A hire firm lets welding robots to small fabricators for weeks or months at a time. It needs a floor-mounted six-axis arm that arrives with its wire feeder and MIG torch fitted. Hirers' staff learn on these units, so torches hit fixtures and programs run into end stops. A torch strike must open the cabinet's stop chain. A full-speed run into the base stop may spoil only a replaceable piece. Drives, wiring and covers must come off on site with hand tools and a hoist. Joint positions must survive transport without mains power.

The maker builds servo drives and machine tools. Dedicated tooling must pay back within two years' output, and fitters assemble at benches with one hoist per line.

| Need | Target or limit |
|---|---|
| Output | 1,500 a year |
| Tool load | 6 kg, centred up to 100 mm ahead of the tool face and 50 mm off its axis |
| Reach, base axis to wrist centre | 1,369 mm |
| Base swing | at least 300° |
| Speed | at least 100°/s for the three main axes, 300°/s for the wrist |
| Repeatability | ±0.2 mm |
| Mass with feeder and torch | at most 210 kg |
| Fixed base with plug, in plan | at most 700 × 450 mm |
| Wire | 1.2 mm, up to 18 m/min |
| Welding current | 350 A at 60% duty |
| Surroundings | spatter, grinding dust, air to 40 °C; electrics to IP54 |
| Floor fixing | four M16 on a 306 mm square |
| Tool face | ISO 9409-1-40-4-M6 |
| Existing cabinet | 200 V three-phase drive outputs, 24 V, 90 V for brakes; size 24 B connector |
| Works cost, without cabinet and welding source | at most €11,000 |

## Design

**1. What loads the arm**

The worst static case is the arm stretched level with feeder, torch and a further 6 kg. I estimate 420 N m at the shoulder axis, J2. The 6 kg tool load includes the torch; counting the torch again here is a margin. At the wrist, the 6 kg tool sits √(200² + 50²) = 206 mm from J5, so it asks 58.9 N × 0.206 m = 12 N m. Turned sideways it asks the same of J4. J6 sees 58.9 × 0.05 = 3 N m. For shocks I take 3 g on the tool, about 180 N.

**2. A plain serial arm**

J2 stands 210 mm ahead of J1 and 735 mm above the floor. The lower arm is 600 mm long. The forearm runs 100 mm above J3 and 550 mm forward. Reach is 210 + 600 + √(550² + 100²) = 1,369 mm.

A parallel link would bring the J3 motor down to the shoulder. That saves about 3.2 kg × 9.81 × 0.6 m = 19 N m at J2, but adds a link and its bearings and limits folding back. A balancing spring is also left out, because J2 is rated 40 N m above the estimated static load. Both lose on cost and upkeep.

**3. Six drives from two motor frames**

| Axis | Motor × ratio, before losses | Rated at joint | Need |
|---|---|---|---|
| J1 | 3.75 × 154.6 = 580 N m | 440 | acceleration |
| J2 | 3.75 × 161 = 604 | 460 | 420, estimated |
| J3 | 2.3 × 154.6 = 356 | 265 | about 100, estimated |
| J4 | 0.63 × 55.6 = 35 | 25 | 12 |
| J5 | 0.63 × 50 = 32 | 21 | 12 |
| J6 | 0.63 × 50 = 32 | 21 | 3 |

With about 50 kg m² on J1, 440 N m gives 8.8 rad/s², so full speed takes 0.24 s. The cycloidal reducers of J1 to J3 are rated 490, 600 and 265 N m. Their own bearings carry the links. J4 to J6 use strain-wave units.

J1 to J3 share one motor frame, with a shorter stack in J3; J4 to J6 share another. Each housing is therefore needed 4,500 times a year, which favours permanent moulds and serves the cost limit. Spring-applied brakes hold without power: at J2, 8 × 161 = 1,288 N m.

Repeatability decides where the spur gears go. In J1 and J3 they come before the 63:1 reducer. Their 0.16 mm of play at 40.5 mm radius becomes 0.16 / 40.5 / 63 × 1,369 = 0.09 mm at full reach. A spur pair after the reducer would pass on all its play.

**4. Wiring through the joints**

An outside harness would need a large loop round J1 and would meet spatter. J1, J3 and J4 therefore have hollow reducers with the motor set to one side. A 24 mm bore takes the 13 mm bundle through J1. Three harnesses with plug pairs in elbow and forearm let one section be changed alone.

J5 could have its motor on its own axis, but that motor is 92 mm long and would stand out beside the seam. It lies along the forearm instead and drives through mitre gears and a toothed belt. The belt has a sliding roller for tension.

Four D cells in the pedestal keep the encoder counts during transport.

**5. Iron below, aluminium above**

The pedestal and J1 gear case are cast iron, since their mass loads no drive. The column is 232 mm across with 8 mm walls. J2's peak of 1,150 N m puts about 4 MPa into the plain column, so stiffness and casting should govern; the stop's blow at its windows has to be worked out. The moving links are cast in A356 to hold down J2's load and the total mass.

The cable box stands behind the column, and its plug has a side entry so the cable's bend adds nothing to the base's depth.

**6. A stop that yields first**

A steel dog under the shoulder meets a block on the pedestal. The dog's nose is 14 × 32 mm and is struck 27 mm below its root. At 360 MPa its whole section yields at 360 × 32 × 14² / 4 / 27 = 21 kN. Over 8 mm that absorbs about 168 J, against an estimated 110 J in the stretched arm. The motor's peak push adds 1,100 × 0.008 / 0.2 = 44 J, and its rotor more. Two M10 screws release the dog. A 16 mm dowel takes the blow off the block's screws.

**7. Feeder on the elbow, torch on a sensor**

A floor feeder would unload J2 but push wire through a long moving conduit. On the elbow the torch lead stays short, and the feeder's weight is counted in J2's 420 N m. The 30 mm roll at 1,400°/s feeds 24.4 rad/s × 15 mm = 366 mm/s, or 22 m/min. A 155 N spring presses the wire with 155 × 35 / 30 = 181 N.

The wire drive is live, so it stands on a phenolic laminate plate. A laminate disc, glass-epoxy bushes and a ceramic dowel insulate the torch from the tool face. A bought shock sensor opens the stop chain.

**Making**

- *Large links:* sand castings, with 1 to 3° of draft on most walls and 3 mm of stock on machined faces. Two years' output is 3,000 of each, too few for large pressure dies.
- *Motor housings:* gravity die cast, then turned, so the front bearing's seat and the pilot share an axis.
- *Shoulder, elbow and forearm covers:* moulded ABS, coloured through. Motor caps are glass-filled PBT because they touch hot end shields.
- *Rear box, metal lids and metal plates:* laser-cut sheet, needing no dedicated forming tool.
- *Spur gears:* hobbed, case hardened and ground.
- *Bought:* reducers, motor windings, brakes, encoders, bearings, seals, connectors, sensor and feed motor.

**Assembly and service**

1. Build and close the six motors on the bench.
2. Lower the J1 drive into the pedestal; fit dish cover, stop block and rear box.
3. Add shoulder with J2, lower arm, then elbow with J3 and J4.
4. Lay the arm harness and close its split glands and clips.
5. Add forearm, wrist and head, laying each harness before closing up; then fit the J6 drive.
6. Grease, fit covers and master the axes on their paired marks.
7. Add feeder, torch and hoses.

The J2 and J3 motors sit behind covers. The J1 motor leaves only upward with its whole drive, after the arm has been lifted off.

**Check against the brief**

- *Tool load:* to be tested, with the motors' heating. The other ratings cover it, but J2's margin is only 40 N m on an estimate. Its load must be worked out from weighed parts; if it exceeds 460 N m, J2 needs a spring or a stronger motor.
- *Reach:* met, 1,369 mm.
- *Base swing:* the arm itself has 330°; whether the outside supply bundle follows all of it is to be tested.
- *Speed:* set at 120°/s for J1 to J3 and 360°/s or more for the wrist; to be tested under load.
- *Repeatability:* to be tested; reducer play adds to the 0.09 mm, and the total must first be summed.
- *Mass:* met on estimate, 172 kg of 210.
- *Base plan:* met, about 630 × 386 mm with the plug, of 700 × 450.
- *Wire:* 22 m/min calculated; to be tested with a bent torch lead.
- *Current:* the feeder's 95 mm² cable carries 3.7 A/mm²; torch heating is to be tested.
- *IP54 and 40 °C air:* to be tested.
- *Base stop and torch strike:* the stop is not shown to suffice, with 154 J and the rotor's share against 168. That sum must be finished, and the nose enlarged if it falls short; then both are to be tested.
- *Site service:* missed in part. Drives and covers come off with hand tools and hoist, J1 slowly. Soldered wires would need an iron on site, so feed motor and gas valve are bought with leads, which spring terminals on the feeder's supply socket release. But the wires at the shock-sensor socket are soldered, and the hand harness is glued where it passes through the wrist housing. Before release, a plug pair must replace the solder and a screwed clip the glue. A place has to be worked out for the pair beside the J5 motor, and for the clip clear of belt, pulley and earth screw; the model has neither.
- *Position memory:* provided by the battery; to be tested.
- *Floor, tool face and cabinet connections:* met, with four 18 mm holes on a 306 mm square, four M6 on a 40 mm circle, and a 24 B connector for the 200, 24 and 90 V lines.
- *Output:* the processes suit 1,500 a year; line capacity with one hoist is to be tested.
- *Cost:* not costed. Shared motor frames, sand castings and flat sheet serve it. Priced parts must be set against €11,000, and each mould against its saving over two years' output.

The harnesses are wearing parts. At the end of its travel J3 twists its harness by an estimated 650°/m, where 670 is allowed; J5 twists unjacketed cores 140° / 0.077 m = 1,818°/m of 2,020. The free lengths must be confirmed before release, and made longer if the twist exceeds these limits. The torch lead also bends tightly when the wrist tilts up; its radius has to be worked out, and J5's travel limited to suit. With feeder and torch fitted, the controller must keep J3 above −120° and J5 above −110°.

design.py (build123d, millimetres) builds the pieces and their assembly, and ends with product, the parts list, where each made piece names the folder of its shop programs. Its other words: bodies: what moves as one, the first standing still; joins: how the copies of a body hold; joints: a tree, each at 0 in the pose drawn; stops: copies that meet at the end of a range; couples: gears, screws, belts and cables; followers: pushed along until they touch; springs: their two ends; cables: drawn only; order: each copy with the way it comes from, and how far; show: about six seconds of the product at work; stands: false if it is held, hung or bolted down; mounted: what a wall, door or bench holds; yearly: how many are made in a year; spec: the ratings, loads, sizes and flows of such a product; drives: what moves each axis; tools: tool points with their payload; harnesses: wires and cables with their ends, holds and runs, cut to length. Part 1 of 6:

FILE: design.py
"""Six-axis arc welding robot: 6 kg payload, 1369 mm reach to the wrist, with wire feeder, shock sensor and MIG torch."""

import math
from collections import defaultdict
from functools import cache
from types import SimpleNamespace as Sizes
from typing import NamedTuple

from build123d import *


# ---------------------------------------------------------------- axes and pose
SHOULDER_X, SHOULDER_Z = 210, 735  # J2 ahead of J1, and above the floor
ARM_LENGTH = 600  # J2 to J3
ELBOW_RISE = 100  # J3 to J4
FOREARM_LENGTH = 550  # J3 to the wrist centre, along J4
HAND_LENGTH = 100  # wrist centre to flange
POSE = {"J1": 13, "J2": 21, "J3": 11, "J4": 4, "J5": 57.5, "J6": 0}  # from lower arm upright and forearm level
# The bare arm's travel. With feeder and torch on, the controller also keeps J3 above -120 and J5 above -110.
LIMITS = {"J1": (-165, 165), "J2": (-80, 130), "J3": (-236, 64), "J4": (-190, 190), "J5": (-140, 140), "J6": (-360, 360)}

# ---------------------------------------------------------------- shop sizes
STOCK = 3  # on machined faces of castings
DRAFT = 1.5
SHUT_OFF = 3  # draft of a moulded window, where the mould's halves shut on each other
LEAD_IN = 0.5
SLIP = 0.05  # a pilot's clearance
SNUG = 0.02  # that of a pilot that centres an encoder or the torch
DOWEL_FLOAT = 1  # of a clocking dowel along its slot, each way
FLANGE_DOWEL = (5, 16)  # half of it stands out of its flange
PRESS = 0.04
BEARING_GRIP = 0.006  # on an inner ring
SEAT_GRIP = {"608": 0.014, "6901": 0.015, "6004": 0.016}  # of aluminium on an outer ring; the bearings have C3 play
BEARING_FLOAT = 0.01  # round an outer ring that slides
BOND = 0.06  # play of a bonded seat
PITCH = {3: 0.5, 4: 0.7, 5: 0.8, 6: 1, 8: 1.25, 10: 1.5, 12: 1.75, 16: 2, 20: 1.5, 25: 1.5, 32: 1.5}
CLEAR = {3: 3.4, 4: 4.5, 5: 5.5, 6: 6.6, 8: 9, 10: 11, 12: 13.5, 16: 18}  # ISO 273
HEAD = {3: 5.5, 4: 7, 5: 8.5, 6: 10, 8: 13, 10: 16, 12: 18, 16: 24}  # ISO 4762
SOCKET = {3: 2.5, 4: 3, 5: 4, 6: 5, 8: 6, 10: 8, 12: 10, 16: 14}
SINK = {3: 6.5, 4: 8, 5: 10, 6: 11, 8: 15, 10: 18, 12: 20, 16: 34}
WASHERS = {4: (9, 0.8), 6: (12, 1.6), 8: (16, 1.6), 10: (20, 2), 12: (24, 2.5)}  # outside, thickness; captive on their screws
NUTS = {4: (7, 3.2), 5: (8, 4.7), 10: (16, 5), 40: (46, 5)}  # across flats, height
BEARINGS = {"608": (8, 22, 7, 12.5), "6901": (12, 24, 6, 15.8), "6001": (12, 28, 8, 17.1), "6004": (20, 42, 12, 27)}  # bore, outside, width, inner ring
WAVE_WASHERS, WAVE_SHEET = {"608": (17.8, 21.6, 1.2, 1.7), "6001": (23, 27.6, 1.4, 2.3)}, 0.3  # bore, outside, fitted and free height: about 30 N
CORD, CORD_SQUEEZED, CORD_GROOVE = 2, 1.6, 2.6  # O-rings
GASKET = 0.5
FOAM, FOAM_SQUEEZED = 3, 2  # closed-cell EPDM, self-adhesive
GASKET_STOP = (4.3, 7, FOAM_SQUEEZED)  # a ring on each cover screw
GLAND_INSERT = Sizes(d=22, start=2, length=16)
LUG = 0.8  # ring terminals

# ---------------------------------------------------------------- servo motors; flange face at z = 0, shaft up
MAIN = Sizes(name="Main", frame=88, corner=110, flange=9, pilot=60, bolt=6, bolt_circle=100, stator=76, air_gap=56, rotor_bore=44, winding=6, stack_top=-24, stack=45,
             seal=(20, 35, 7), seal_top=4, front="6004", front_top=-4, retainer=(36, 49), rear="6001", shield_top=-77, end=-80, shield_end=-87, tie_circle=82,
             brake=70, brake_length=40, brake_circle=60, brake_bolt=4, brake_screw=50, tie_screw=16, shaft=16, shaft_end=30, shoulder=25, key=(5, 3, 20), key_at=17, plug=(9.8, 9),
             hub_seat=5, draw_bolt=(6, 12))
WRIST = Sizes(name="Wrist", frame=62, corner=80, flange=6, pilot=50, bolt=4, bolt_circle=70, stator=50, air_gap=35, rotor_bore=26, winding=4, stack_top=-18, stack=21,
              seal=(12, 24, 7), seal_top=3, front="6901", front_top=-5.5, retainer=(20.5, 30), rear="608", shield_top=-44.5, end=-47, shield_end=-53, tie_circle=56,
              brake=44, brake_length=23, brake_circle=38, brake_bolt=3, brake_screw=30, tie_screw=12, shaft=8, shaft_end=21, shoulder=15, key=(2, 1.2, 10), key_at=14.5, plug=(7.1, 6),
              hub_seat=7, draw_bolt=(3, 9))
PILOT_HEIGHT = 6
RETAINER_THICK, RETAINER_NIP = 1.5, 0.1  # the locating bearing stands proud of its seat, so the plate clamps it
MOTOR_GAP = 0.6
PINION_WASHER, HUB_WASHER = (6.4, 22, 2), (3.2, 12, 1)  # under the draw bolts
BRAKE_HUB, BRAKE_FLAT = 10, 0.8
SPIGOT = 3  # the shield centres the brake, and the brake the encoder
ENCODER = Sizes(d=31, height=12, bore=6, spigot=16, screws=38, mouth=28, hub=13, set_screw=-4.7, flat=2.5, port=(12.6, 18.6))
CAP_WALL, CAP_FLANGE, CAP_ROOT, CAP_SLOT, CAP_RELIEF = 2, 3, 1, 12.4, 5.8
J3_STACK = 28

# ---------------------------------------------------------------- reducers; flange seat at z = 0, output up
J1_GEAR = Sizes(flange=220, thick=24, circle=204, count=12, bolt=8, body=182, depth=25, top=36, out_z=50, out=150, out_circle=120, out_bolt=10, out_deep=22,
                out_angles=[5 + 120 * i + 21 * k for i in range(3) for k in (-1, 0, 1)], bore=32, sleeve=40, hub=56, hub_circle=44, hub_bolt=4, hub_end=-39, ratio=63,
                dowel=(8, 20), dowel_at=(-60, 0), grease_way=(0, 40))
J2_GEAR = Sizes(flange=183, thick=24, circle=168, count=16, bolt=8, body=153, depth=34, top=34, out_z=42, out=135, out_circle=100, out_bolt=12, out_deep=22,
                out_angles=[22.5 + 45 * i for i in range(8)], sleeve=28, ratio=161, dowel=(8, 20), dowel_at=(50, 0), grease_way=(0, 0))
J3_GEAR = Sizes(flange=156, thick=20, circle=142, count=12, bolt=6, body=126, depth=22, top=32, out_z=40, out=104, out_circle=80, out_bolt=8, out_deep=16,
                out_angles=[22.5 + 45 * i for i in range(8)], bore=32, sleeve=40, hub=56, hub_circle=44, hub_bolt=4, hub_end=-36, ratio=63,
                dowel=(8, 20), dowel_at=(40, 0), grease_way=(-42, 0))
J4_GEAR = Sizes(flange=95, thick=8, circle=84, count=12, bolt=3, body=74, depth=25.5, top=15, out_z=19, out=62, out_circle=50, out_bolt=4, out_deep=12,
                out_angles=[60 * i for i in range(6)], bore=21, sleeve=26, hub=34, hub_circle=27.5, hub_bolt=3, hub_end=-31.5, ratio=50,
                dowel=(4, 10), dowel_at=(0, -25), grease_way=(21, 12))
J5_GEAR = Sizes(flange=90, thick=7, circle=80, count=12, bolt=3, body=70, depth=18, top=10, out_z=14, out=60, out_circle=42, out_bolt=4, out_deep=8,
                out_angles=[22.5 + 45 * i for i in range(8)], bore=21, sleeve=26, hub=34, hub_circle=27.5, hub_bolt=3, hub_end=-25, ratio=50, dowel=(4, 10), dowel_at=(25, 0))
J6_GEAR = Sizes(flange=84, thick=33, circle=74, count=8, bolt=4, body=62, depth=9, top=33, out_z=35, out=50, out_circle=36, out_bolt=4, out_deep=11,
                out_angles=[90 * i + 15 * k for i in (1, 2, 3) for k in (-1, 1)], sleeve=30, ratio=50, dowel=(6, 10), dowel_at=(20, 0), spigot=(20, 4))
MAIN_MODULE, MAIN_PINION, MAIN_WHEEL = 1.5, 22, 54  # first stage of J1 and J3
J4_MODULE, J4_PINION, J4_WHEEL = 1.25, 36, 40
BACKLASH = 0.08
MAIN_OFFSET = MAIN_MODULE * (MAIN_PINION + MAIN_WHEEL) / 2
J4_OFFSET = J4_MODULE * (J4_PINION + J4_WHEEL) / 2
J2_MOTOR_ANGLE, J3_MOTOR_ANGLE, J4_MOTOR_ANGLE, J6_MOTOR_ANGLE = 253, 140, 152, 35
MITRE = Sizes(module=1.25, teeth=20, face=6, hub=18, front=8.75, back=26)
GEAR_SHIM = (8, 12, 1.5)  # picked in steps of 0.1 to set the mitre gears' mesh
SEAL_SLEEVE = (8, 12, 10)
PULLEY = Sizes(teeth=48, pitch=3, d=45.1, rim=50, width=10)  # HTD 3M
BELT_LENGTH, BELT_SLACK, BELT_WIDTH, BELT_BACK, BELT_Y = 525, 2, 9, 1.3, -93
TENSIONER = Sizes(at=(455, -21), d=22, width=11, slide=8, screws=36, travel=5)  # tightens belts of 523.8 to 526.7
BEVEL_X = FOREARM_LENGTH - (BELT_LENGTH - BELT_SLACK - PULLEY.teeth * PULLEY.pitch) / 2
BEVEL_Y = -10
MAIN_PIPE = Sizes(d=28, bore=24, length=125, seat=15)
J4_PIPE = Sizes(d=19, bore=16, length=78, seat=8)
J5_PIPE = Sizes(d=19, bore=16, length=55)

# ---------------------------------------------------------------- base
FOOT_HALF, FOOT_REAR, FOOT_TOP, ANCHOR_PITCH = 185, -270, 30, 306
COLUMN_R, COLUMN_WALL = 116, 8
DISH_R, DISH_TOP, DISH_SCREW_CIRCLE = 193, 447, 352
LID_THICK, PANEL_THICK = 3, 4  # plain sheet, tapped sheet
J1_SEAT = 410
CASE = Sizes(flange=250, thick=16, circle=234, pilot=214, play=0.25, floor=-51, bottom=-66)  # J1 gear case
BATTERY_FACE, BATTERY_Z, BATTERY_LID, BATTERY_BODY = -139, 196, 108, 78
PANEL_HALF, PANEL_Z = 64, (75, 263)
AIR_INLET = (35, 100)
CELL_D, CELL_LENGTH = 34.2, 61.5  # IEC LR20
BOX_FRONT, BOX_BACK, BOX_HALF, BOX_Z, BOX_HEIGHT, BOX_SHEET = -224, -346, 100, 200, 268, 2
POST_X, POST_FACE, POST_TOP = -171, 117, 196
STRAP_Z, STRAP_HEIGHT, STRAP_HOLES = 128, 128, (-49, -13, 49)
GLAND_Z = 165
GROMMET_D, COLUMN_GROMMET_X = 54, -106
SOCKET_Z = 143
BOARD_Z, BOARD_SIZE, BOARD_HOLES, BOARD_POST = 262, (100, 60), (88, 48), 10
BASE_CLIP_Z, BASE_RIB_Y = 222, 11
STOP_X, STOP_THICK, STOP_HALF, STOP_HOLES, STOP_SHOULDER = -199, 25, 32, 42, 48
STOP_FOOT, STOP_TONGUE = (42, 17), (11, 68)  # half width, height; the dog meets the foot
STOP_DOWEL = (16, 32)  # it takes the blow off the screws

# ---------------------------------------------------------------- shoulder
HUB_R, HUB_BOTTOM, HUB_TOP, HUB_FLOOR, HUB_POCKET = 93, 456, 532, 478, 78
HUB_GASKET_THICK, WEB_Y = 1.5, (40, 63)
J1_BOLT_SEAT, J1_INLET_Z, J1_OUTLET_Z = 476, 364, 470
SHOULDER_RING, SHOULDER_RIM, SHOULDER_CROWN = 108, -64, -190
RING_FACE, ARM_FACE, OUTPUT_FACE = 68, 70, 75  # across the arm
J2_MOTOR_Y = -17
SHOULDER_INLET, SHOULDER_OUTLET = (-20, 588), (160, 575)  # cable ways
BUSH_SQUEEZE = 0.8  # of a rubber bush in its hole
SHOULDER_INLET_D, SHOULDER_GROMMET_X, SHOULDER_GLAND = 25, 91, 32  # the plugs pass both beside the bundle
DOG_X, DOG_TOP = 206, 517
# In a crash the nose is struck 27 below its root. It bends at 21 kN, and takes up 170 J in the 8 mm before anything else meets; the arm brings 110 J.
DOG = Sizes(length=32, nose=14, root=6.5, height=61, head=(58, 20), tongue=8, groove=16, bolts=36)  # head and tongue

# ---------------------------------------------------------------- lower arm
ARM_ROOT, ARM_WAIST, ARM_HEAD = 108, 59, 85  # half widths
LATTICE_FACE = 73  # hubs and stop bosses stand proud of it
ARM_BACK, ARM_HUB_BACK, J2_BOLT_SEAT, J3_BOLT_SEAT, J3_MOUTH = 135, 108, 94.5, 100.5, 97
CHANNEL_HALF, CHANNEL_FLOOR = 21, 92
ARM_CLIPS, ARM_CLIP_FACE = (215, 435), 110
ARM_BOSS_FACE, ARM_BOSS_SEAT, ARM_BOSS_SCREW = -ARM_WAIST - 5, -ARM_WAIST - 2.8, (90, 302)
J2_BUFFER, J3_BUFFER, BUFFER_D = (48, 145), (0, 494), 25
ARM_POCKETS = [  # corners with their radius, and depth; those off the middle stand on both sides
    ([(-46, 478, 9), (0, 362, 9), (46, 478, 9)], 12),
    ([(-46, 208, 10), (46, 208, 10), (0, 328, 9)], 12),
    ([(-21, 117, 9), (21, 117, 9), (21, 199, 9), (-21, 199, 9)], 12),
    ([(49, 222, 6), (49, 468, 6), (7, 345, 40)], 14),
    ([(29, 168, 7), (62, 168, 7), (54, 199, 7), (29, 199, 7)], 32),
    ([(35, 108, 5), (91, 68, 5), (70, 124, 7), (35, 124, 5)], 30),
    ([(23, 487, 5), (55, 487, 6), (65, 533, 5), (23, 508, 5)], 24)]
ARM_TROUGH = [(48, 232, 5), (48, 458, 5), (29, 402, 12), (29, 288, 12)]

# ---------------------------------------------------------------- elbow; J3 at the origin, forearm along x
ELBOW_RING, ELBOW_REAR, ELBOW_FRONT, ELBOW_TOP = 88, -150, 76, 176
ELBOW_RIM, ELBOW_BACK, ELBOW_CROWN = -86, 56, -178
J3_MOTOR_Y = -28
J4_PLATE, J4_SEAT, J4_FRONT, J4_BOLT_SEAT = 8, 126, 137, 114
J4_BOLTS = [(-70, 169), (46, 164), (24, 36), (-20, 14), (-70, 66)]
COVER_WALL, COVER_ROOT = 3.5, 1.8  # wall, and its fillet to the flange
FEEDER_BOLTS = [(x, y) for x in (44, 66) for y in (-30, 14)]

# ---------------------------------------------------------------- forearm and wrist; J4 along x
FOREARM_ROOT, FOREARM_WALL, FOREARM_END = 139, 157, 326
FOREARM_ROWS = [(FOREARM_ROOT - STOCK, 50, 53, 42), (175, 50, 53, 38), (250, 50, 56, 16), (FOREARM_END + STOCK, 50, 56, 12)]  # x, half width, half depth, corner
FOREARM_PAD, BULGE_CROWN = -52, -84
FOREARM_BOLT_SEAT, FOREARM_CLIP_X, FOREARM_BOSS = 155, 200, 33
WRIST_BOLTS, WRIST_DOWELS = (66, 92), 94
WRIST_HALF, WRIST_END, WRIST_BLOCK_END = 57, 611, 400
WRIST_INNER, WRIST_RIM, WRIST_CROWN = -56, -100, -127
J5_SEAT, CARTRIDGE_SEAT, CARTRIDGE_D, CARTRIDGE_CIRCLE = -68, -72, 30, 38
WRIST_PLUGS = [(376, 31), (376, -31), (558, 0)]
WRIST_FIELDS, FIELD_DEPTH = [(372, 546, -13, 13), (390, 434, -44, -20)], 0.8  # sunk fields for the name strip and the warning plate
WRIST_CLIP_X, POST_SINK = 420, 2
POST_LENGTH, SHORT_POST, ANGLE_POST = 45, 25, 75  # standoffs of the harness clips
HEAD_REAR, HEAD_FRONT, HEAD_HALF, HEAD_SIDE, HEAD_LID = -97, 35, 54, -50, 48
RING_D, RING_HEIGHT, RING_CIRCLE = 106, 18, 94
FLANGE = Sizes(d=50, circle=40, recess=25, pin=6, thick=12)  # ISO 9409-1-40-4-M6

# ---------------------------------------------------------------- wire feeder, on the elbow
DECK_X, DECK_Y, DECK_Z, DECK_THICK = (-345, 107), (-65, 53), 191, 15
DECK_TOP = DECK_Z + DECK_THICK
TAIL_X, TAIL_TOP = -340, 352
FEEDER_Y, FEEDER_HALF, FEEDER_TILT, FEEDER_LENGTH, FEEDER_RIM, FEEDER_WALL = -6, 58, 3.4, 348, (-323, 297), 3
HOOD_HEIGHT, HOOD_SEAM, CASE_SEAM = 48, 138, 232
SPINE_Y, SPINE_THICK = -10, 10
WIRE_Y, WIRE_Z = -24, 326
ROLL_X, ROLL_D, PIVOT_X, SPRING_X = -55, 30, -85, -120
PIVOT_SPACER = (8.1, 14, 1.5)  # leaves the pressure arm 0.6 of end play, as its plate varies by 0.35
BUNDLE_AT = (FEEDER_Y, 240)
NOSE_FITTINGS, NOSE_END, COUPLER_LENGTH = [(-45, 294), (30, 294)], 71.5, 26
VALVE_SCREWS = [(-239, 265), (-247, 226)]

# ---------------------------------------------------------------- torch; the flange face at z = 0, z outward
DISC_D, DISC_THICK, BUSH_D, BUSH_COLLAR = 54, 4, 8, 2
# Each tool bolt's 7 kN goes through a conical spring washer and a hard washer into 104 mm2 of collar that lie on steel: 67 MPa
BUSH_WASHER, CONE_FITTED = (6.4, 14, 1.5), 1.65
STEM_SLEEVE = (0.6, 16)  # wall, length; it parts the washers from the stem
STEM_D, STEM_END, SENSOR_NECK = 24, 74, 14
STEM_SEAT = Sizes(shaft=18, length=30, key=(6, 3.5, 20))
SENSOR_D, SENSOR_FACE, SENSOR_BODY, SENSOR_LENGTH = 76, 14, 70, 98
SENSOR_PILOT, SENSOR_CIRCLE, SENSOR_BOLT_SEAT = 40, 65, 64
TORCH_ARM = Sizes(thick=8, radius=12, flat=30, half=22, length=80, reach=104, angle=25)
CLAMP_HEIGHT, CLAMP_BOLTS = 36, (-52, -34)
HANDLE_D, SLEEVE_END, LEAD_END = 38, -140, -128
# At both ends of the torch lead a union nut draws a collar against a face, which carries the current; the lead does not turn.
TORCH_UNION = Sizes(thread=18, pin=10, face=-92, collar=16, neck=12)
FEEDER_UNION = Sizes(thread=30, pin=16, face=28, collar=28, neck=24)
BODY_D, BODY_END, BODY_FRONT, BODY_PIN = 20, 4, 64, (6, 30)
NECK = Sizes(d=16, wall=3, start=40, straight=82, radius=80, angle=22, tail=36)


# ================================================================ outlines and features
# An outline is a counter-clockwise list of circles (x, y, r) with a band drawn round them; r < 0 is a hollow corner.
WAYS = {"+X": (1, 0, 0), "-X": (-1, 0, 0), "+Y": (0, 1, 0), "-Y": (0, -1, 0), "+Z": (0, 0, 1), "-Z": (0, 0, -1)}
UP, DOWN = (Align.CENTER, Align.CENTER, Align.MIN), (Align.CENTER, Align.CENTER, Align.MAX)
CUT = Mode.SUBTRACT


def polar(r, angle, at=(0, 0)):
    return at[0] + r * math.cos(math.radians(angle)), at[1] + r * math.sin(math.radians(angle))


def ring(d, count, start=0, at=(0, 0)):
    return [polar(d / 2, start + 360 * i / count, at) for i in range(count)]


def grid(dx, dy, at=(0, 0)):
    return [(at[0] + i * dx / 2, at[1] + k * dy / 2) for i, k in ((-1, -1), (1, -1), (1, 1), (-1, 1))]


def point(way, level, at=(0, 0)):
    """A point of the face square to an axis; `at` holds the other two coordinates in their order."""
    k = "XYZ".index(way[-1])
    return (*at[:k], level, *at[k:2])


def spot(way, level, at=(0, 0), turn=0):
    """A place on that face, with z out of it and x at an angle within it."""
    return Location(Plane(point(way, level, at), x_dir=point(way, 0, polar(1, turn)), z_dir=WAYS[way]))


def rounded(corners):
    """The outline of a polygon with a radius at each corner."""
    corners = [(*c, 0)[:3] for c in corners]
    if sum(a[0] * b[1] - a[1] * b[0] for a, b in zip(corners, corners[1:] + corners[:1])) < 0:
        corners.reverse()
    circles = []
    for a, (x, y, r), b in zip(corners[-1:] + corners, corners, corners[1:] + corners[:1]):
        heading = math.degrees(math.atan2(y - a[1], x - a[0]))
        turn = (math.degrees(math.atan2(b[1] - y, b[0] - x)) - heading + 180) % 360 - 180
        r = math.copysign(r, turn)
        circles.append((*polar(r / math.cos(math.radians(turn / 2)), heading + 90 + turn / 2, (x, y)), r))
    return circles


def rect(x0, x1, y0, y1, r=0):
    return rounded([(x0, y0, r), (x1, y0, r), (x1, y1, r), (x0, y1, r)])


def disc(d, at=(0, 0)):
    return [(*at, d / 2)]


def corners_of(outline):
    """Each circle with the angle of the outward normal where the band meets it, and the angle that the band turns there."""
    normals = [math.degrees(math.atan2(b[1] - a[1], b[0] - a[0]) - math.acos((a[2] - b[2]) / math.dist(a[:2], b[:2]))) for a, b in zip(outline, outline[1:] + outline[:1])]
    return [(*c, on, (off - on) % 360 if c[2] > 0 else (off - on + 180) % 360 - 180) for c, on, off in zip(outline, normals[-1:] + normals, normals)]


def grown(outline, by, least=1):
    if len(outline) == 1:
        return [(*outline[0][:2], outline[0][2] + by)]
    circles = []
    for x, y, r, on, turn in corners_of(outline):
        new = max(r + by, min(least, r)) if r > 0 else min(r + by, -least) if r < 0 else 0
        circles.append((*polar((r + by - new) / max(math.cos(math.radians(turn / 2)), 0.1), on + turn / 2, (x, y)), new))
    return circles


def sketch(axis, level, outline):
    plane = {"X": Plane.YZ.offset(level), "Y": Plane.XZ.offset(-level), "Z": Plane.XY.offset(level)}[axis[-1]]
    with BuildSketch(plane) as drawn:
        if len(outline) == 1:
            with Locations(outline[0][:2]):
                Circle(outline[0][2])
        else:
            arcs = [[polar(r, on + turn * f, (x, y)) for f in (0, 0.5, 1)] for x, y, r, on, turn in corners_of(outline)]
            with BuildLine():
                for arc, following in zip(arcs, arcs[1:] + arcs[:1]):
                    if math.dist(arc[0], arc[1]) > 1e-4:
                        ThreePointArc(*arc)
                    if math.dist(arc[2], following[0]) > 1e-4:
                        Line(arc[2], following[0])
            make_face()
    return drawn.sketch


def slab(axis, outline, start, end, draft=0, edge=0, mode=Mode.ADD):
    """Extrudes an outline between two levels of an axis; it narrows by the draft, and its far edge may be rounded."""
    with BuildPart() as piece:
        if draft:
            loft([sketch(axis, start, outline), sketch(axis, end, grown(outline, -abs(end - start) * math.tan(math.radians(draft))))], ruled=True)
        else:
            extrude(sketch(axis, start, outline), amount=abs(end - start), dir=point(axis, math.copysign(1, end - start)))
        if edge:
            fillet(piece.faces().sort_by(Axis((0, 0, 0), point(axis, end - start)))[-1].edges(), edge)
    add(piece.part, mode=mode)


def dome(axis, rim, brim, crown, levels, wall=0, mode=Mode.ADD):
    """A drafted wall from rim to brim that rolls over into a flat crown. With a wall: the room inside it."""
    way = math.copysign(1, levels[2] - levels[0])
    rim, brim, crown = (grown(o, -w, 2) for o, w in ((rim, wall), (brim, wall), (crown, wall / 3)))
    height = levels[2] - way * wall - levels[1]
    with BuildPart() as piece:
        loft([sketch(axis, levels[0] - way * bool(wall), rim), sketch(axis, levels[1], brim)], ruled=True)
        quarter = [polar(1, angle) for angle in range(0, 76, 15)]
        loft([sketch(axis, levels[1] + height * s / quarter[-1][1], [[u + (v - u) * (1 - c) / (1 - quarter[-1][0]) for u, v in zip(a, b)] for a, b in zip(brim, crown)]) for c, s in quarter])
    add(piece.part, mode=mode)


def flanged(shell, outline, rim, thick, root):
    """Gives a cover that stands toward -y a drafted flange, with a fillet at its root."""
    wide = disc(4 * shell.bounding_box().diagonal, outline[0][:2])
    with BuildPart() as waste:
        slab("Y", grown(wide, 1), rim, rim - thick - root)
        slab("Y", outline, rim, rim - thick - root, 3, mode=CUT)
    with BuildPart() as cover:
        add(shell)
        slab("Y", wide, rim, rim - thick)
        fillet(cover.faces().filter_by(Plane.XZ).sort_by(Axis.Y)[-2].inner_wires()[0].edges(), root)
        add(waste.part, mode=CUT)
    return cover.part


def arch(y, half, top, start, end):
    """The room of a round-topped notch along x, in a moulding whose rim is at z = 0."""
    foot = half + (top + 1) * math.tan(math.radians(SHUT_OFF))
    with BuildPart() as notch:
        slab("X", rounded([(y - foot, -1), (y + foot, -1), (y + half, top, half - 1), (y - half, top, half - 1)]), start, end)
    return notch.part


def spun(corners, mode=Mode.ADD):
    """Revolves a half section (r, z, corner radius) about z."""
    with BuildPart() as piece:
        revolve(sketch("Y", 0, rounded(corners)), Axis.Z)
    add(piece.part, mode=mode)


def tube(d, bore, start, end, mode=Mode.ADD):
    spun([(bore / 2, start), (d / 2, start), (d / 2, end), (bore / 2, end)], mode)


def steps(start, *lands):
    """Points (r, z) of lands (d, up to z) and tapers (d, d, up to z)."""
    points = []
    for *ds, end in lands:
        points += [p for p in ((ds[0] / 2, start), (ds[-1] / 2, end)) if p not in points[-1:]]
        start = end
    return points


class Turned(NamedTuple):
    """A lathe profile: outside and bore, both with z rising."""
    outside: list
    inside: list = None
    edge: float = LEAD_IN

    def chamfered(self):
        """Both lines, with every square outer corner broken."""
        inside = self.inside or [(0, self.outside[0][1]), (0, self.outside[-1][1])]
        loop, lines = self.outside + inside[::-1], ([], [])
        for k, (a, p, b) in enumerate(zip(loop[-1:] + loop, loop, loop[1:] + loop[:1])):
            la, lb = math.dist(a, p), math.dist(p, b)
            square = ((p[0] - a[0]) * (b[1] - p[1]) - (p[1] - a[1]) * (b[0] - p[0])) / la / lb > 0.99
            size = min(self.edge, round(min(la, lb) * 0.35, 1))
            broken = [tuple(u + (v - u) * size / length for u, v in zip(p, q)) for q, length in ((a, la), (b, lb))]
            lines[k >= len(self.outside)].extend(broken if square and p[0] and size >= 0.2 else [p])
        return lines[0], lines[1][::-1]


def turn(profile):
    outside, inside = profile.chamfered()
    spun(outside + inside[::-1])


class Facing(NamedTuple):
    """An open face, milled flat over (x0, x1, y0, y1)."""
    name: str
    way: str
    level: float
    area: tuple
    stock: float = STOCK + 1


class Pocket(NamedTuple):
    name: str
    way: str
    level: float
    outline: list
    depth: float


class Bore(NamedTuple):
    """A round seat. cored: the diameter that is free before; fit: finished to H7, with a lead-in."""
    name: str
    way: str
    level: float
    at: tuple
    d: float
    depth: float
    cored: float = 0
    fit: bool = False


class Drill(NamedTuple):
    """kind: drill, tap, ream, mark (pointed bottom) or sink (flat bottom). frame: where a slanted face lies."""
    name: str
    way: str
    level: float
    points: list
    d: float
    depth: float
    kind: str = "drill"
    frame: Location = Location()


def sunk_holes(name, way, level, points, size, depth, sink):
    inward = -int(way[0] + "1")
    return [Drill(name + " heads", way, level, points, SINK[size], sink, "sink"), Drill(name, way, level + inward * sink, points, CLEAR[size], depth - sink)]


def grease_port(way, level, points, depth):
    """Spot face, M6 thread and the channel behind it."""
    outward = int(way[0] + "1")
    return [Drill("grease port seats", way, level + 4 * outward, points, 12, 4, "sink"), Drill("grease ports", way, level, points, 6, 8, "tap"), Drill("grease channels", way, level, points, 5, depth)]


def zero_mark(way, level, at, depth=1.5):
    """At each joint two of these face each other at 0 degrees; they tell the motor's turn for mastering"""
    return Drill("zero mark", way, level, [at], 3, depth, "mark")


def earth_hole(way, level, at):
    return Drill("earth screw", way, level, [at], 4, 8.5, "tap")


def machine(features):
    """Cuts a list of features from the part that is being built."""
    for f in features:
        outward = int(f.way[0] + "1")
        if isinstance(f, Facing):
            slab(f.way, rect(*f.area), f.level, f.level + outward * f.stock, mode=CUT)
        elif isinstance(f, Pocket):
            slab(f.way, f.outline, f.level, f.level - outward * f.depth, mode=CUT)
        elif isinstance(f, Bore):
            r = f.d / 2
            with Locations(spot(f.way, f.level, f.at)):
                spun([(0, 0), (0, -f.depth), (r, -f.depth), *([(r, -LEAD_IN), (r + LEAD_IN, 0)] if f.fit else [(r, 0)])], CUT)
        else:
            with Locations(*[f.frame * spot(f.way, f.level + outward * 0.5, p) for p in f.points]):
                if f.kind == "tap":
                    r, core, end = f.d / 2, (f.d - PITCH[f.d]) / 2, -f.depth - 0.5
                    spun([(0, 0), (0, end - 2 * PITCH[f.d]), (core, end - 2 * PITCH[f.d]), (core, end), (r, end), (r, 0)], CUT)
                elif f.kind == "mark":
                    spun([(0, 0), (0, -f.depth - 0.5 - 0.3 * f.d), (f.d / 2, -f.depth - 0.5), (f.d / 2, 0)], CUT)
                else:
                    Cylinder(f.d / 2, f.depth + 0.5, align=DOWN, mode=CUT)


class Panel(NamedTuple):
    """A flat of a sheet piece. cuts: outlines cut from it; folds: (from, to, angle, panel) along its edges, counter-clockwise."""
    outline: list
    cuts: list = []
    folds: list = []


class Sheet(NamedTuple):
    thick: float
    panel: Panel
    radius: float = 0


def holes(d, points):
    return [disc(d, p) for p in points]


def fold(sheet):
    """Builds a sheet piece on z = 0. A flange's x runs along its bend from the middle, and its y away from it."""
    flats = [(sheet.panel, Location())]
    while flats:
        panel, place = flats.pop()
        with BuildPart() as flat:
            with BuildSketch():
                add(sketch("Z", 0, panel.outline))
                for cut in panel.cuts:
                    add(sketch("Z", 0, cut), mode=CUT)
            extrude(amount=sheet.thick, dir=(0, 0, 1))
            for a, b, angle, flange in panel.folds:
                edge = Pos((a[0] + b[0]) / 2, (a[1] + b[1]) / 2) * Rot(0, 0, math.degrees(math.atan2(a[1] - b[1], a[0] - b[0])))
                centre, half = sheet.thick + sheet.radius if angle > 0 else -sheet.radius, math.dist(a, b) / 2
                revolve(edge * sketch("Y", 0, rect(-half, half, 0, sheet.thick)), Axis((0, 0, centre), (angle, 0, 0)).located(edge), abs(angle))
                flats.append((flange, place * edge * Pos(0, 0, centre) * Rot(angle, 0, 0) * Pos(0, 0, -centre)))
        add(place * flat.part)


def flank(module, teeth, r, backlash=BACKLASH):
    """Half the angle that a 20 degree involute tooth spans at radius r."""
    base = module * teeth / 2 * math.cos(math.radians(20))
    involute = [math.tan(a) - a for a in (math.radians(20), math.acos(min(base / r, 1)))]
    return math.degrees((math.pi * module / 2 - backlash) / (module * teeth) + involute[0] - involute[1])


def cut_teeth(module, teeth, start, end):
    pitch = module * teeth / 2
    root, tip = pitch - 1.25 * module, pitch + module + 0.1
    foot = max(root + 0.3, pitch * math.cos(math.radians(20)))
    gap = [[polar(r, side * (180 / teeth - flank(module, teeth, r))) for r in (root, foot, pitch, tip)] for side in (-1, 1)]
    with BuildSketch(Plane.XY.offset(start)) as gaps:
        with BuildSketch(mode=Mode.PRIVATE) as one:
            with BuildLine():
                Polyline(gap[0][1], gap[0][0], gap[1][0], gap[1][1])
                ThreePointArc(*gap[0][1:])
                ThreePointArc(*gap[1][1:])
                Polyline(gap[0][3], (tip + 0.5, 0), gap[1][3])
            make_face()
        with PolarLocations(0, teeth, 180 / teeth):
            add(one.sketch)
    extrude(gaps.sketch, amount=end - start, dir=(0, 0, 1), mode=CUT)


def keyway_top(m):
    """DIN 6885: from the axis to the floor of a hub's keyway."""
    return m.shaft / 2 + m.key[0] - m.key[1] + 0.2


def key_seat(m, z):
    width, depth, length = m.key
    return Pocket("keyway", "+X", m.shaft / 2, [(0, z + side * (length - width) / 2, width / 2) for side in (-1, 1)], depth)


def cut_keyway(m, start, end):
    slab("Z", rect(0, keyway_top(m), -m.key[0] / 2, m.key[0] / 2), start, end, mode=CUT)


def hexagon(across, start, end, mode=Mode.ADD):
    slab("Z", rounded(ring(across / math.cos(math.pi / 6), 6)), start, end, mode=mode)


def turned_piece(profile, features=()):
    with BuildPart() as piece:
        turn(profile)
        machine(features)
    return piece.part


def sheet_piece(sheet, features=()):
    with BuildPart() as piece:
        fold(sheet)
        machine(features)
    return piece.part


def machined(blank, features=(), core=None):
    with BuildPart() as piece:
        add(blank)
        if core:
            add(core, mode=CUT)
        machine(features)
    return piece.part


# ================================================================ standard parts
@cache
def make_screw(size, length):
    with BuildPart() as screw:
        turn(Turned(steps(-length, (size, 0), (HEAD[size], size)), edge=size / 10))
        hexagon(SOCKET[size], 0.45 * size, size, CUT)
    return screw.part


def make_washer_screw(size, length):
    d, thick = WASHERS[size]
    with BuildPart() as screw:
        turn(Turned(steps(thick - length, (size, 0), (d, thick), (HEAD[size], thick + size)), edge=0.3))
        hexagon(SOCKET[size], thick + 0.45 * size, thick + size, CUT)
    return screw.part


@cache
def make_button_screw(size, length):
    with BuildPart() as screw:
        spun([(0, -length), (size / 2, -length), (size / 2, 0), (0.95 * size, 0), (0.95 * size, 0.1 * size), (0.62 * size, 0.55 * size, 0.5 * size), (0, 0.55 * size)])
        hexagon(0.6 * size, 0.15 * size, size, CUT)
    return screw.part


@cache
def make_set_screw(size, length):
    with BuildPart() as screw:  # ISO 4026
        turn(Turned(steps(-length, (size, 0))))
        hexagon(size / 2, -size / 2, 0, CUT)
    return screw.part


@cache
def make_ring(bore, d, height):
    """Washers, dowels, cells and plain sleeves."""
    return turned_piece(Turned(steps(0, (d, height)), steps(0, (bore, height)), 0.3))


@cache
def make_nut(size):
    with BuildPart() as nut:
        hexagon(NUTS[size][0], 0, NUTS[size][1])
        Hole(size / 2)
    return nut.part


@cache
def make_bearing_ring(number, outer):
    bore, d, width, split = BEARINGS[number]
    play, mode = (0.1, Mode.ADD) if outer else (0, CUT)
    with BuildPart() as piece:
        add(make_ring(split + play, d, width) if outer else make_ring(bore, split, width))
        tube(split + 1, split + play - 0.8, (width + play) / 2 - 0.75, (width - play) / 2 + 0.75, mode)  # the balls in the inner ring's groove
    return piece.part


@cache
def make_wave_washer(number):
    bore, d, height, _ = WAVE_WASHERS[number]
    rims = [Edge.make_spline([(*polar(across / 2, angle), (height - WAVE_SHEET) / 2 * (1 + polar(1, 3 * angle)[0])) for angle in range(0, 360, 10)], periodic=True) for across in (bore, d)]
    with BuildPart() as washer:
        extrude(Face.make_surface_from_curves(*rims), amount=WAVE_SHEET, dir=(0, 0, 1))
    return washer.part


@cache
def make_lip_seal(shaft, d, width):
    r, out = shaft / 2, d / 2
    with BuildPart() as seal:  # DIN 3760 A
        spun([(r + 1, 0), (out, 0), (out, width), (out - 1.5, width), (out - 1.5, 1.5), (r + 2.2, 1.5), (r + 2.2, width - 1), (r, width - 1.5), (r, width - 2.5)])
    return seal.part


@cache
def make_o_ring(bore):
    with BuildPart() as o_ring:
        Torus((bore + CORD) / 2, CORD / 2)
    return o_ring.part


@cache
def make_key(width, length):
    with BuildPart() as key:  # DIN 6885 A
        with BuildSketch():
            SlotOverall(length, width)
        extrude(amount=width)
    return key.part


@cache
def make_grease_nipple(neck=3):
    with BuildPart() as nipple:  # DIN 71412 A
        spun([(0, -5.5), (3, -5.5), (3, neck), (2.2, neck + 2), (3.6, neck + 4.2, 2), (2, neck + 7), (0, neck + 7)])
        hexagon(7, 0, neck)
    return nipple.part


@cache
def make_screw_plug():
    with BuildPart() as plug:  # DIN 908
        turn(Turned(steps(-6, (12, 0), (19, 3))))
        hexagon(6, -2, 3, CUT)
    return plug.part


@cache
def make_standoff(size, across, length):
    with BuildPart() as post:
        hexagon(across, 0, length)
        Hole(size / 2)
    return post.part


@cache
def make_clip_post(size, length):
    with BuildPart() as post:
        hexagon(2 * size, 0, length)
        Cylinder(size / 2, 6, align=DOWN)
        tube(size, 0, length - 10, length, CUT)
    return post.part


def clip_reach(d):
    """A P-clip: from its screw to the bundle's middle, and that middle above the face."""
    return d / 2 + 8, d / 2 + 2


@cache
def make_p_clip(d):
    reach, height = clip_reach(d)
    with BuildPart() as clip:
        slab("Z", rounded([(0, -6), (reach + 6, -6, 4), (reach + 6, 6, 4), (0, 6)]), 0, 2)
        slab("Y", disc(d + 4.2, (0, height + 0.1)), -6, 6)
        slab("Y", disc(d, (0, height + 0.1)), -6, 6, mode=CUT)
        machine([Drill("screw", "+Z", 2, [(reach, 0)], CLEAR[5], 2)])
    return clip.part


@cache
def make_gland_half(thread):
    """Two of these latch together round the slit insert on a finished harness, and are screwed in as one."""
    with BuildPart() as gland:
        spun([(0, -9), (thread / 2, -9), (thread / 2, 12), (thread / 2 + 1.5, 12), (thread / 2 + 1.5, 28, 4), (0, 28)])
        hexagon(thread + 5, 0, 5)
        hexagon(thread + 5, 10, 20)
        Hole(GLAND_INSERT.d / 2 - 2)
        tube(GLAND_INSERT.d, 0, GLAND_INSERT.start, GLAND_INSERT.start + GLAND_INSERT.length, CUT)
        split(bisect_by=Plane.XZ)
    return gland.part


def make_gland_insert(bore):
    return make_ring(bore, GLAND_INSERT.d, GLAND_INSERT.length)


@cache
def make_fitting(thread, bore, length):
    """Hose fittings and small panel sockets."""
    with BuildPart() as fitting:
        turn(Turned(steps(-8, (thread, 0), (thread + 1, length - 4), (thread - 1, length - 2), (thread + 1, length)), steps(-8, (bore, length))))
        hexagon(thread + 3, 0, 7)
        Hole(bore / 2)
    return fitting.part


# ================================================================ servo motors
def bearing_end(m):
    return m.front_top - BEARINGS[m.front][2]


def spring_floor(m):
    """Where the wave washer stands that presses the floating rear bearing forward."""
    return m.shield_top - BEARINGS[m.rear][2] - WAVE_WASHERS[m.rear][2]


def brake_pilot(m):
    return BEARINGS[m.rear][1] + 6


def motor_sockets(m):
    """Radius and height of the mouths of the power, brake and encoder sockets."""
    back = m.shield_end - m.brake_length
    return (m.frame / 2 + 4, m.shield_top + m.plug[0] / 2 + 1.7), (m.brake / 2 + 9, back + 6), (ENCODER.mouth, back - 7.5)


def motor_housing_profile(m):
    return Turned(steps(m.end, (m.frame - 0.4, -m.flange), (m.corner, 0), (m.pilot - SLIP, PILOT_HEIGHT)),
                  steps(m.end, (m.stator + BOND, m.stack_top), (m.stator - 2, bearing_end(m) + RETAINER_NIP), (BEARINGS[m.front][1] - SEAT_GRIP[m.front], m.front_top),
                        (m.seal[1] - 3, m.seal_top - m.seal[2]), (m.seal[1], PILOT_HEIGHT)))


def retainer_screws(m):
    return Drill("retainer screws", "-Z", bearing_end(m) + RETAINER_NIP, ring(m.retainer[1], 3, 60), 3, 7.5, "tap")


def bearing_retainer(m):
    """Clamps the locating bearing's outer ring against its shoulder, and takes the gears' rearward thrust."""
    (bore, circle), screws = m.retainer, retainer_screws(m).points
    return Sheet(RETAINER_THICK, Panel([c for p in screws for c in ((0, 0, circle / 2 - 0.5), (*p, 3.3))], [disc(bore), *holes(CLEAR[3], screws)]))


def motor_housing_cuts(m):
    half, far, slot = m.frame / 2, m.corner / 2 + 8, m.plug[0] / 2 + 1.5
    flats = [rect(half, far, -far, far, 8), rect(-far, -half, -far, far, 8), rect(-far, far, half, far, 8), rect(-far, far, -far, -half, 8)]
    return [*[Pocket("flange flat", "+Z", 0, flat, m.flange + 0.5) for flat in flats],
            Drill("flange bolts", "+Z", 0, ring(m.bolt_circle, 4, 45), CLEAR[m.bolt], m.flange + 0.5),
            Pocket("socket slot", "-Z", m.end, rect(m.stator / 2 - 6, half + 6, -slot, slot, 4), m.shield_top - m.end + 2 * slot + 0.5),
            Drill("tie screws", "-Z", m.end, ring(m.tie_circle, 4, 45), 3, 12, "tap")]


def motor_shield_profile(m):
    d = BEARINGS[m.rear][1]
    return Turned(steps(m.shield_end - SPIGOT, (brake_pilot(m) - SNUG, m.shield_end), (m.frame - 0.4, m.end), (m.stator, m.shield_top)),
                  steps(m.shield_end - SPIGOT, (d - 6, spring_floor(m)), (d + BEARING_FLOAT, m.shield_top)))


def motor_shield_cuts(m):
    return [Drill("tie screws", "-Z", m.shield_end, ring(m.tie_circle, 4, 45), CLEAR[3], m.end - m.shield_end + 0.5),
            Drill("cap screws", "-Z", m.shield_end, ring(m.tie_circle, 2, 90), 3, m.end - m.shield_end + 1.5, "tap"),
            Drill("brake screws", "-Z", m.shield_end, ring(m.brake_circle, 3), m.brake_bolt, m.shield_top - m.shield_end + 1.5, "tap")]


def motor_shaft_seats(m):
    """The ground diameters: both journals and the shaft end."""
    return BEARINGS[m.rear][0] + BEARING_GRIP, BEARINGS[m.front][0] + BEARING_GRIP, m.shaft - 0.03


def motor_shaft_profile(m):
    back, rear, (tail, journal, end) = m.shield_end - m.brake_length, BEARINGS[m.rear][0], motor_shaft_seats(m)
    nose = [(journal, m.hub_seat), (end, m.shaft_end)]
    return Turned(steps(back - 10, (ENCODER.bore - 0.03, back + SPIGOT + 1), (rear - 2 * BRAKE_FLAT - 0.2, m.shield_end - BRAKE_HUB), (tail, m.shield_top), (rear + 4, m.stack_top - m.stack),
                        (m.rotor_bore - BOND, m.stack_top), (m.rotor_bore + 3, m.stack_top + 2), (m.shoulder, bearing_end(m)), *nose))


def motor_shaft_cuts(m):
    back = m.shield_end - m.brake_length
    return [key_seat(m, m.key_at), Pocket("brake flat", "+X", BEARINGS[m.rear][0] / 2, rect(-9, 9, m.shield_end - BRAKE_HUB - 1, m.shield_end - 0.5, 4), BRAKE_FLAT),
            Pocket("encoder flat", "-X", -ENCODER.bore / 2, rect(-9, 9, back - 13, back - 2.5, 4), ENCODER.bore / 2 - ENCODER.flat),
            Drill("draw bolt", "+Z", m.shaft_end, [(0, 0)], *m.draw_bolt, "tap")]


def motor_cap_body(m, wall=0):
    back, r, small = m.shield_end - m.brake_length, m.brake / 2 + 2.4, ENCODER.screws / 2 + 5.3
    ledge, end, seat, corner = back - 7 + wall, back - ENCODER.height - 4 + wall, m.shield_end - CAP_FLANGE, CAP_ROOT + CAP_WALL - wall
    flange = [(m.frame / 2, m.shield_end), (m.frame / 2 - 0.1, seat), (r + 0.6, seat, CAP_ROOT)]
    step = [(r - wall, ledge, corner), (small + 0.2 - wall, ledge, CAP_ROOT + wall)] if m is MAIN else []
    with BuildPart() as cap:
        spun([(0, m.shield_end), *([(r + 0.6 - wall, m.shield_end)] if wall else flange), *step, (small - wall, end, corner), (0, end)])
        if not wall:  # the screw heads clear the flange's fillet
            with Locations(*ring(m.tie_circle, 4, 45), *ring(m.tie_circle, 2, 90)):
                slab("Z", disc(CAP_RELIEF), seat, seat - CAP_ROOT, mode=CUT)
    return cap.part


def motor_cap_slot(m):
    """The way for the sockets of brake and encoder."""
    with BuildPart() as slot:
        slab("Z", rect(ENCODER.d / 2, m.frame / 2, -CAP_SLOT / 2, CAP_SLOT / 2), m.shield_end - m.brake_length - ENCODER.height, m.shield_end, -SHUT_OFF)
    return slot.part


def motor_cap(m):
    with BuildPart() as cap:
        add(motor_cap_body(m))
        add(motor_cap_body(m, CAP_WALL), mode=CUT)
        add(motor_cap_slot(m), mode=CUT)
        for ends in zip(ring(m.tie_circle, 4, 45), ring(m.corner, 4, 45)):  # the tie screws bear on the shield
            slab("Z", [(*p, CAP_RELIEF / 2) for p in ends], m.shield_end, m.shield_end - CAP_FLANGE, mode=CUT)
        machine([Drill("screws", "+Z", m.shield_end, ring(m.tie_circle, 2, 90), CLEAR[3], CAP_FLANGE)])
    return cap.part

def make_stator(m, stack):
    mouth, height = motor_sockets(m)[0]
    half, end = m.plug[0] / 2, m.stack_top - stack
    with BuildPart() as piece:
        tube(m.stator, m.air_gap, end, m.stack_top)
        spun([(m.air_gap / 2 + 1, end - m.winding, 2), (m.stator / 2 - 2, end - m.winding, 2), (m.stator / 2 - 2, m.stack_top + m.winding, 2), (m.air_gap / 2 + 1, m.stack_top + m.winding, 2)])
        with Locations((0, 0, end)), PolarLocations(m.air_gap / 2, 18):  # slot openings
            Box(1.6, 1.5, stack, align=UP, mode=CUT)
        slab("X", rect(-2, 2, height, max(end - 1, height + 1)), m.stator / 2 - 5, m.stator / 2 - 3)  # leads
        slab("X", rect(-half - 1.2, half + 1.2, height - half - 1.2, height + half + 1.2), m.stator / 2 - 4, mouth)
        slab("X", rect(-half, half, height - half, height + half), mouth - m.plug[1], mouth, mode=CUT)
    return piece.part


def make_rotor(m, stack):
    with BuildPart() as piece:
        tube(m.air_gap - 2 * MOTOR_GAP, m.rotor_bore, m.stack_top - stack, m.stack_top)
        with Locations((0, 0, m.stack_top)), PolarLocations(m.air_gap / 2 - MOTOR_GAP, 8):  # gaps between the magnets
            Box(3, 1.5, stack, align=DOWN, mode=CUT)
    return piece.part


def make_brake(m):
    back, (mouth, height) = m.shield_end - m.brake_length, motor_sockets(m)[1]
    with BuildPart() as piece:
        turn(Turned(steps(back, (m.brake, m.shield_end - 11), (m.brake - 1, m.shield_end - 3), (m.brake, m.shield_end)),
                    steps(back, (ENCODER.spigot, back + SPIGOT + 2), (BEARINGS[m.rear][0] + 9, m.shield_end - SPIGOT - 0.2), (brake_pilot(m), m.shield_end))))
        tube(m.brake_circle - 6, 0, m.shield_end - 9.2, m.shield_end - 4.8, CUT)  # room of the friction disc
        slab("X", rect(-4.8, 4.8, height - 3.2, height + 3.2), m.brake / 2 - 2, mouth)
        slab("X", rect(-3.6, 3.6, height - 2.1, height + 2.1), mouth - 6, mouth, mode=CUT)
        machine([Drill("screws", "-Z", back, ring(m.brake_circle, 3), CLEAR[m.brake_bolt], m.brake_length), Drill("encoder", "-Z", back, ring(ENCODER.screws, 2, 90), 3, 8)])
    return piece.part


def make_brake_disc(m):
    bore = BEARINGS[m.rear][0]
    with BuildPart() as piece:
        tube(bore + 6, bore, m.shield_end - BRAKE_HUB, m.shield_end - 0.5)
        tube(m.brake_circle - 8, bore + 2, m.shield_end - 9, m.shield_end - 5)
        slab("Z", rect(bore / 2 - BRAKE_FLAT, bore / 2 + 1, -3.5, 3.5), m.shield_end - BRAKE_HUB, m.shield_end - 0.5)
    return piece.part


@cache
def make_encoder():
    with BuildPart() as encoder:
        tube(ENCODER.d, 0, -ENCODER.height, 0)
        slab("Z", [(0, side * ENCODER.screws / 2, 3) for side in (-1, 1)], -2, 0)
        turn(Turned(steps(-1, (ENCODER.spigot - SNUG, SPIGOT)), steps(-1, (ENCODER.bore + 0.1, SPIGOT))))  # it holds the shaft seal against the brake's dust
        slab("X", rect(-5.7, 5.7, -11, -4.3), 13, ENCODER.mouth)
        slab("X", rect(-4.5, 4.5, -9.7, -5.3), ENCODER.mouth - 3, ENCODER.mouth, mode=CUT)
        slab("X", disc(8, (0, ENCODER.set_screw)), -13, -ENCODER.port[1])
        tube(25, 0, -10.6, -2, CUT)
        machine([Drill("shaft", "+Z", 0, [(0, 0)], 11, 3), Drill("screws", "+Z", 0, ring(ENCODER.screws, 2, 90), CLEAR[3], 2),
                 Drill("port for the key of the hub's set screw", "-X", -ENCODER.port[1], [(0, ENCODER.set_screw)], 4, 7)])
    return encoder.part


@cache
def make_encoder_disc():
    """Its hub slides on the shaft, and a set screw on the shaft's flat fixes it at the right gap."""
    return turned_piece(Turned(steps(-9.5, (10, -8.5), (24, -7.5), (ENCODER.hub, -2.3), (10, -0.5)), steps(-9.5, (ENCODER.bore, -0.5)), 0.2),
                        [Drill("set screw", "-X", -ENCODER.hub / 2, [(0, ENCODER.set_screw)], 3, 4.5)])


def make_main_motor_housing():
    return turned_piece(motor_housing_profile(MAIN), [*motor_housing_cuts(MAIN), retainer_screws(MAIN)])


def make_wrist_motor_housing():
    return turned_piece(motor_housing_profile(WRIST), [*motor_housing_cuts(WRIST), retainer_screws(WRIST)])


def make_main_bearing_retainer():
    return sheet_piece(bearing_retainer(MAIN))


def make_wrist_bearing_retainer():
    return sheet_piece(bearing_retainer(WRIST))


def make_main_motor_shield():
    return turned_piece(motor_shield_profile(MAIN), motor_shield_cuts(MAIN))


def make_wrist_motor_shield():
    return turned_piece(motor_shield_profile(WRIST), motor_shield_cuts(WRIST))


def make_main_motor_shaft():
    return turned_piece(motor_shaft_profile(MAIN), motor_shaft_cuts(MAIN))


def make_wrist_motor_shaft():
    return turned_piece(motor_shaft_profile(WRIST), motor_shaft_cuts(WRIST))


def make_main_motor_cap():
    return motor_cap(MAIN)


def make_wrist_motor_cap():
    return motor_cap(WRIST)


# ================================================================ reducers and gears
def case_bolts(g, at=(0, 0)):
    return ring(g.circle, g.count, 180 / g.count, at)


def output_bolts(g, at=(0, 0)):
    return [polar(g.out_circle / 2, angle, at) for angle in g.out_angles]


def dowel_slot(unit, way, level, at=(0, 0)):
    """Clocks a piece by a dowel. The slot points at the pilot or first dowel, so that this alone centres the piece."""
    (d, length), (x, y) = unit.dowel, unit.dowel_at
    ends = [polar(math.hypot(x, y) + side * DOWEL_FLOAT, math.degrees(math.atan2(y, x)), at) for side in (-1, 1)]
    return Pocket("dowel slot", way, level, [(*p, (d + SNUG) / 2) for p in ends], length / 2 + 1)


def hole_and_slot(way, level, first, second):
    """Takes the two dowels that stand in a mating flange"""
    pair = Sizes(dowel=FLANGE_DOWEL, dowel_at=(second[0] - first[0], second[1] - first[1]))
    return [Drill("dowel", way, level, [first], FLANGE_DOWEL[0], FLANGE_DOWEL[1] / 2 + 1, "ream"), dowel_slot(pair, way, level, first)]


def reducer_seat(g, way, level, at, depth, cored):
    """What a housing needs for a reducer: the pilot bore and the bolt circle."""
    return [Bore("reducer pilot", way, level, at, g.body, depth, cored, True), Drill("reducer bolts", way, level, case_bolts(g, at), g.bolt, 2 * g.bolt + 2, "tap")]


def motor_seat(m, way, level, at, angle, wall):
    """What a housing needs for a motor: O-ring recess, pilot bore and four threads."""
    inward = -int(way[0] + "1")
    return [Bore("motor O-ring", way, level, at, m.pilot + 2 * CORD_GROOVE, CORD_SQUEEZED), Bore("motor pilot", way, level + inward * CORD_SQUEEZED, at, m.pilot, wall - CORD_SQUEEZED, 0, True),
            Drill("motor bolts", way, level, ring(m.bolt_circle, 4, angle + 45, at), m.bolt, 1.5 * m.bolt + 1.5, "tap")]


def make_reducer_case(g):
    body, rim = g.body - SLIP, [(g.body - SLIP, g.top)] if g.top > g.thick else []
    with BuildPart() as case:
        turn(Turned(steps(-g.depth, (body, -4 - CORD_GROOVE / 2), (g.body - 2 * CORD_SQUEEZED, -4 + CORD_GROOVE / 2), (body, 0), (g.flange, g.thick), *rim),
                    steps(-g.depth, (g.sleeve + 1, 2), (g.out + 0.8, g.top))))
        machine(sunk_holes("bolts", "+Z", g.thick, case_bolts(g), g.bolt, g.thick, 5) if g is J6_GEAR else [Drill("bolts", "+Z", g.thick, case_bolts(g), CLEAR[g.bolt], g.thick)])
    return case.part


def make_reducer_output(g):
    room = [(g.sleeve + 1, 12), (0, g.out_z)] if g in (J2_GEAR, J6_GEAR) else [(g.sleeve + 1, g.out_z)]
    with BuildPart() as output:
        turn(Turned(steps(2.3, (g.out - SLIP, g.out_z)), steps(2.3, *room)))
        machine([Drill("bolts", "+Z", g.out_z, output_bolts(g), g.out_bolt, g.out_deep), Drill("dowel", "+Z", g.out_z, [g.dowel_at], g.dowel[0], g.dowel[1] / 2)])
        if hasattr(g, "grease_way"):
            machine([Drill("grease way", "+Z", g.out_z, [g.grease_way], 5, g.out_z)])
        if hasattr(g, "spigot"):
            turn(Turned(steps(g.out_z - 1, (g.spigot[0] - SNUG, g.out_z + g.spigot[1]))))
    return output.part


def make_reducer_input(g):
    return turned_piece(Turned(steps(g.hub_end, (g.hub - SLIP, -g.depth - 0.4), (g.sleeve, g.out_z - 1)), steps(g.hub_end, (g.bore, g.out_z - 1))),
                        [Drill("bolts", "-Z", g.hub_end, ring(g.hub_circle, 6), g.hub_bolt, 2 * g.hub_bolt - 1)])


def make_j2_input_gear():
    with BuildPart() as gear:
        turn(Turned(steps(MAIN.hub_seat, (J2_GEAR.sleeve - 1, 60)), steps(MAIN.hub_seat, (MAIN.shaft, MAIN.shaft_end + 1), (CLEAR[6], 50), (SINK[6], 60))))
        cut_teeth(1.5, 16, 48, 60)
        cut_keyway(MAIN, MAIN.hub_seat, MAIN.shaft_end)
    return gear.part


def make_j6_wave_generator():
    with BuildPart() as cam:
        turn(Turned(steps(WRIST.hub_seat, (18, 17), (J6_GEAR.sleeve, 26)), steps(WRIST.hub_seat, (WRIST.shaft, WRIST.shaft_end + 1), (HUB_WASHER[1] + 1, 26))))
        cut_keyway(WRIST, WRIST.hub_seat, 26)
    return cam.part


class Gear(NamedTuple):
    module: float
    teeth: int
    face: tuple
    blank: Turned
    cuts: list = []
    motor: Sizes = None


def wheel(module, teeth, g, back):
    """The wheel on a reducer's hollow input, whose end is at z = 0."""
    blank = Turned(steps(-back, (module * (teeth + 2), 3)), steps(-back, (g.hub_circle + SINK[g.hub_bolt] + 0.5, g.hub_bolt - back), (g.bore, 0), (g.hub, 3)))
    return Gear(module, teeth, (-back, 3), blank, [Drill("bolts", "+Z", 0, ring(g.hub_circle, 6), CLEAR[g.hub_bolt], back - g.hub_bolt + 0.5)])


MAIN_PINION_GEAR = Gear(MAIN_MODULE, MAIN_PINION, (17, 30.5), Turned(steps(MAIN.hub_seat, (28, 17), (MAIN_MODULE * (MAIN_PINION + 2), 30.5)), steps(MAIN.hub_seat, (MAIN.shaft, 30.5))), [], MAIN)
J4_PINION_GEAR = Gear(J4_MODULE, J4_PINION, (11.5, 22), Turned(steps(WRIST.hub_seat, (20, 11.5), (J4_MODULE * (J4_PINION + 2), 22)), steps(WRIST.hub_seat, (WRIST.shaft, 22))), [], WRIST)
MAIN_WHEEL_GEAR = wheel(MAIN_MODULE, MAIN_WHEEL, J1_GEAR, 9)
J4_WHEEL_GEAR = wheel(J4_MODULE, J4_WHEEL, J4_GEAR, 7)


def spur_gear(gear):
    with BuildPart() as piece:
        turn(gear.blank)
        machine(gear.cuts)
        if gear.motor:
            cut_keyway(gear.motor, 0, gear.face[1])
        cut_teeth(gear.module, gear.teeth, *gear.face)
    return piece.part


def make_main_pinion():
    return spur_gear(MAIN_PINION_GEAR)


def make_main_wheel():
    return spur_gear(MAIN_WHEEL_GEAR)


def make_j4_pinion():
    return spur_gear(J4_PINION_GEAR)


def make_j4_wheel():
    return spur_gear(J4_WHEEL_GEAR)


def make_mitre_gear():
    """A straight bevel gear of 45 degrees, its apex at the origin."""
    m, cone, root = MITRE.module, MITRE.module * MITRE.teeth / math.sqrt(2), -1.25 * MITRE.module
    toe = 1 - MITRE.face / cone
    side = [(math.radians(flank(m, MITRE.teeth * math.sqrt(2), cone + h, 0.15)) * (cone + h), h) for h in (root - 0.3, -m / 2, 0, m / 2, m)]
    with BuildPart() as tooth:
        for f in (1, toe):
            with BuildSketch(Plane(Vector(1, 0, -1).normalized() * cone * f, x_dir=(0, 1, 0), z_dir=(1, 0, -1))):
                Polygon(*[(w * f, h * f) for w, h in side], *[(-w * f, h * f) for w, h in side[::-1]], align=None)
        loft(ruled=True)
    heel = ((cone + root) / math.sqrt(2) + 0.1, (root - cone) / math.sqrt(2) - 0.1)
    with BuildPart() as gear:
        spun([(4, -MITRE.front), (heel[0] * toe - 0.25, -MITRE.front), heel, (MITRE.hub / 2, heel[1] - 2.5), (MITRE.hub / 2, 1 - MITRE.back), (6, 1 - MITRE.back), (6, -MITRE.back), (4, -MITRE.back)])
        with PolarLocations(0, MITRE.teeth):
            add(tooth.part)
        cut_keyway(WRIST, -MITRE.back, 0)
    return gear.part


def pulley_rim(bore):
    half = PULLEY.width / 2
    tube(PULLEY.d, bore, -half, half)
    with PolarLocations(PULLEY.d / 2 - 0.3, PULLEY.teeth):
        Cylinder(0.95, PULLEY.width, mode=CUT)


def make_drive_pulley():
    with BuildPart() as pulley:
        pulley_rim(WRIST.shaft)
        for side in (-1, 1):
            tube(PULLEY.rim, WRIST.shaft, side * PULLEY.width / 2, side * (PULLEY.width / 2 + 1))
        turn(Turned(steps(-16, (12, -15), (20, -5)), steps(-16, (WRIST.shaft, -5))))
        cut_keyway(WRIST, -16, 6)
    return pulley.part


def make_driven_pulley():
    """Without flanges, so that the slack belt slides off."""
    with BuildPart() as pulley:
        pulley_rim(J5_GEAR.bore)
        machine([Bore("pilot", "-Z", -5, (0, 0), J5_GEAR.hub, 5, fit=True), Bore("heads", "+Z", 5, (0, 0), J5_GEAR.hub + 1, 1), Drill("bolts", "+Z", 4, ring(J5_GEAR.hub_circle, 6), CLEAR[3], 4)])
    return pulley.part


def make_belt():
    with BuildPart() as belt:  # without its teeth
        for height, mode in ((BELT_BACK, Mode.ADD), (0.02, CUT)):
            r = PULLEY.d / 2 + height
            slab("Z", [(BEVEL_X, 0, r), (*TENSIONER.at, height - BELT_BACK - TENSIONER.d / 2), (FOREARM_LENGTH, 0, r)], -BELT_WIDTH / 2, BELT_WIDTH / 2, mode=mode)
    return belt.part
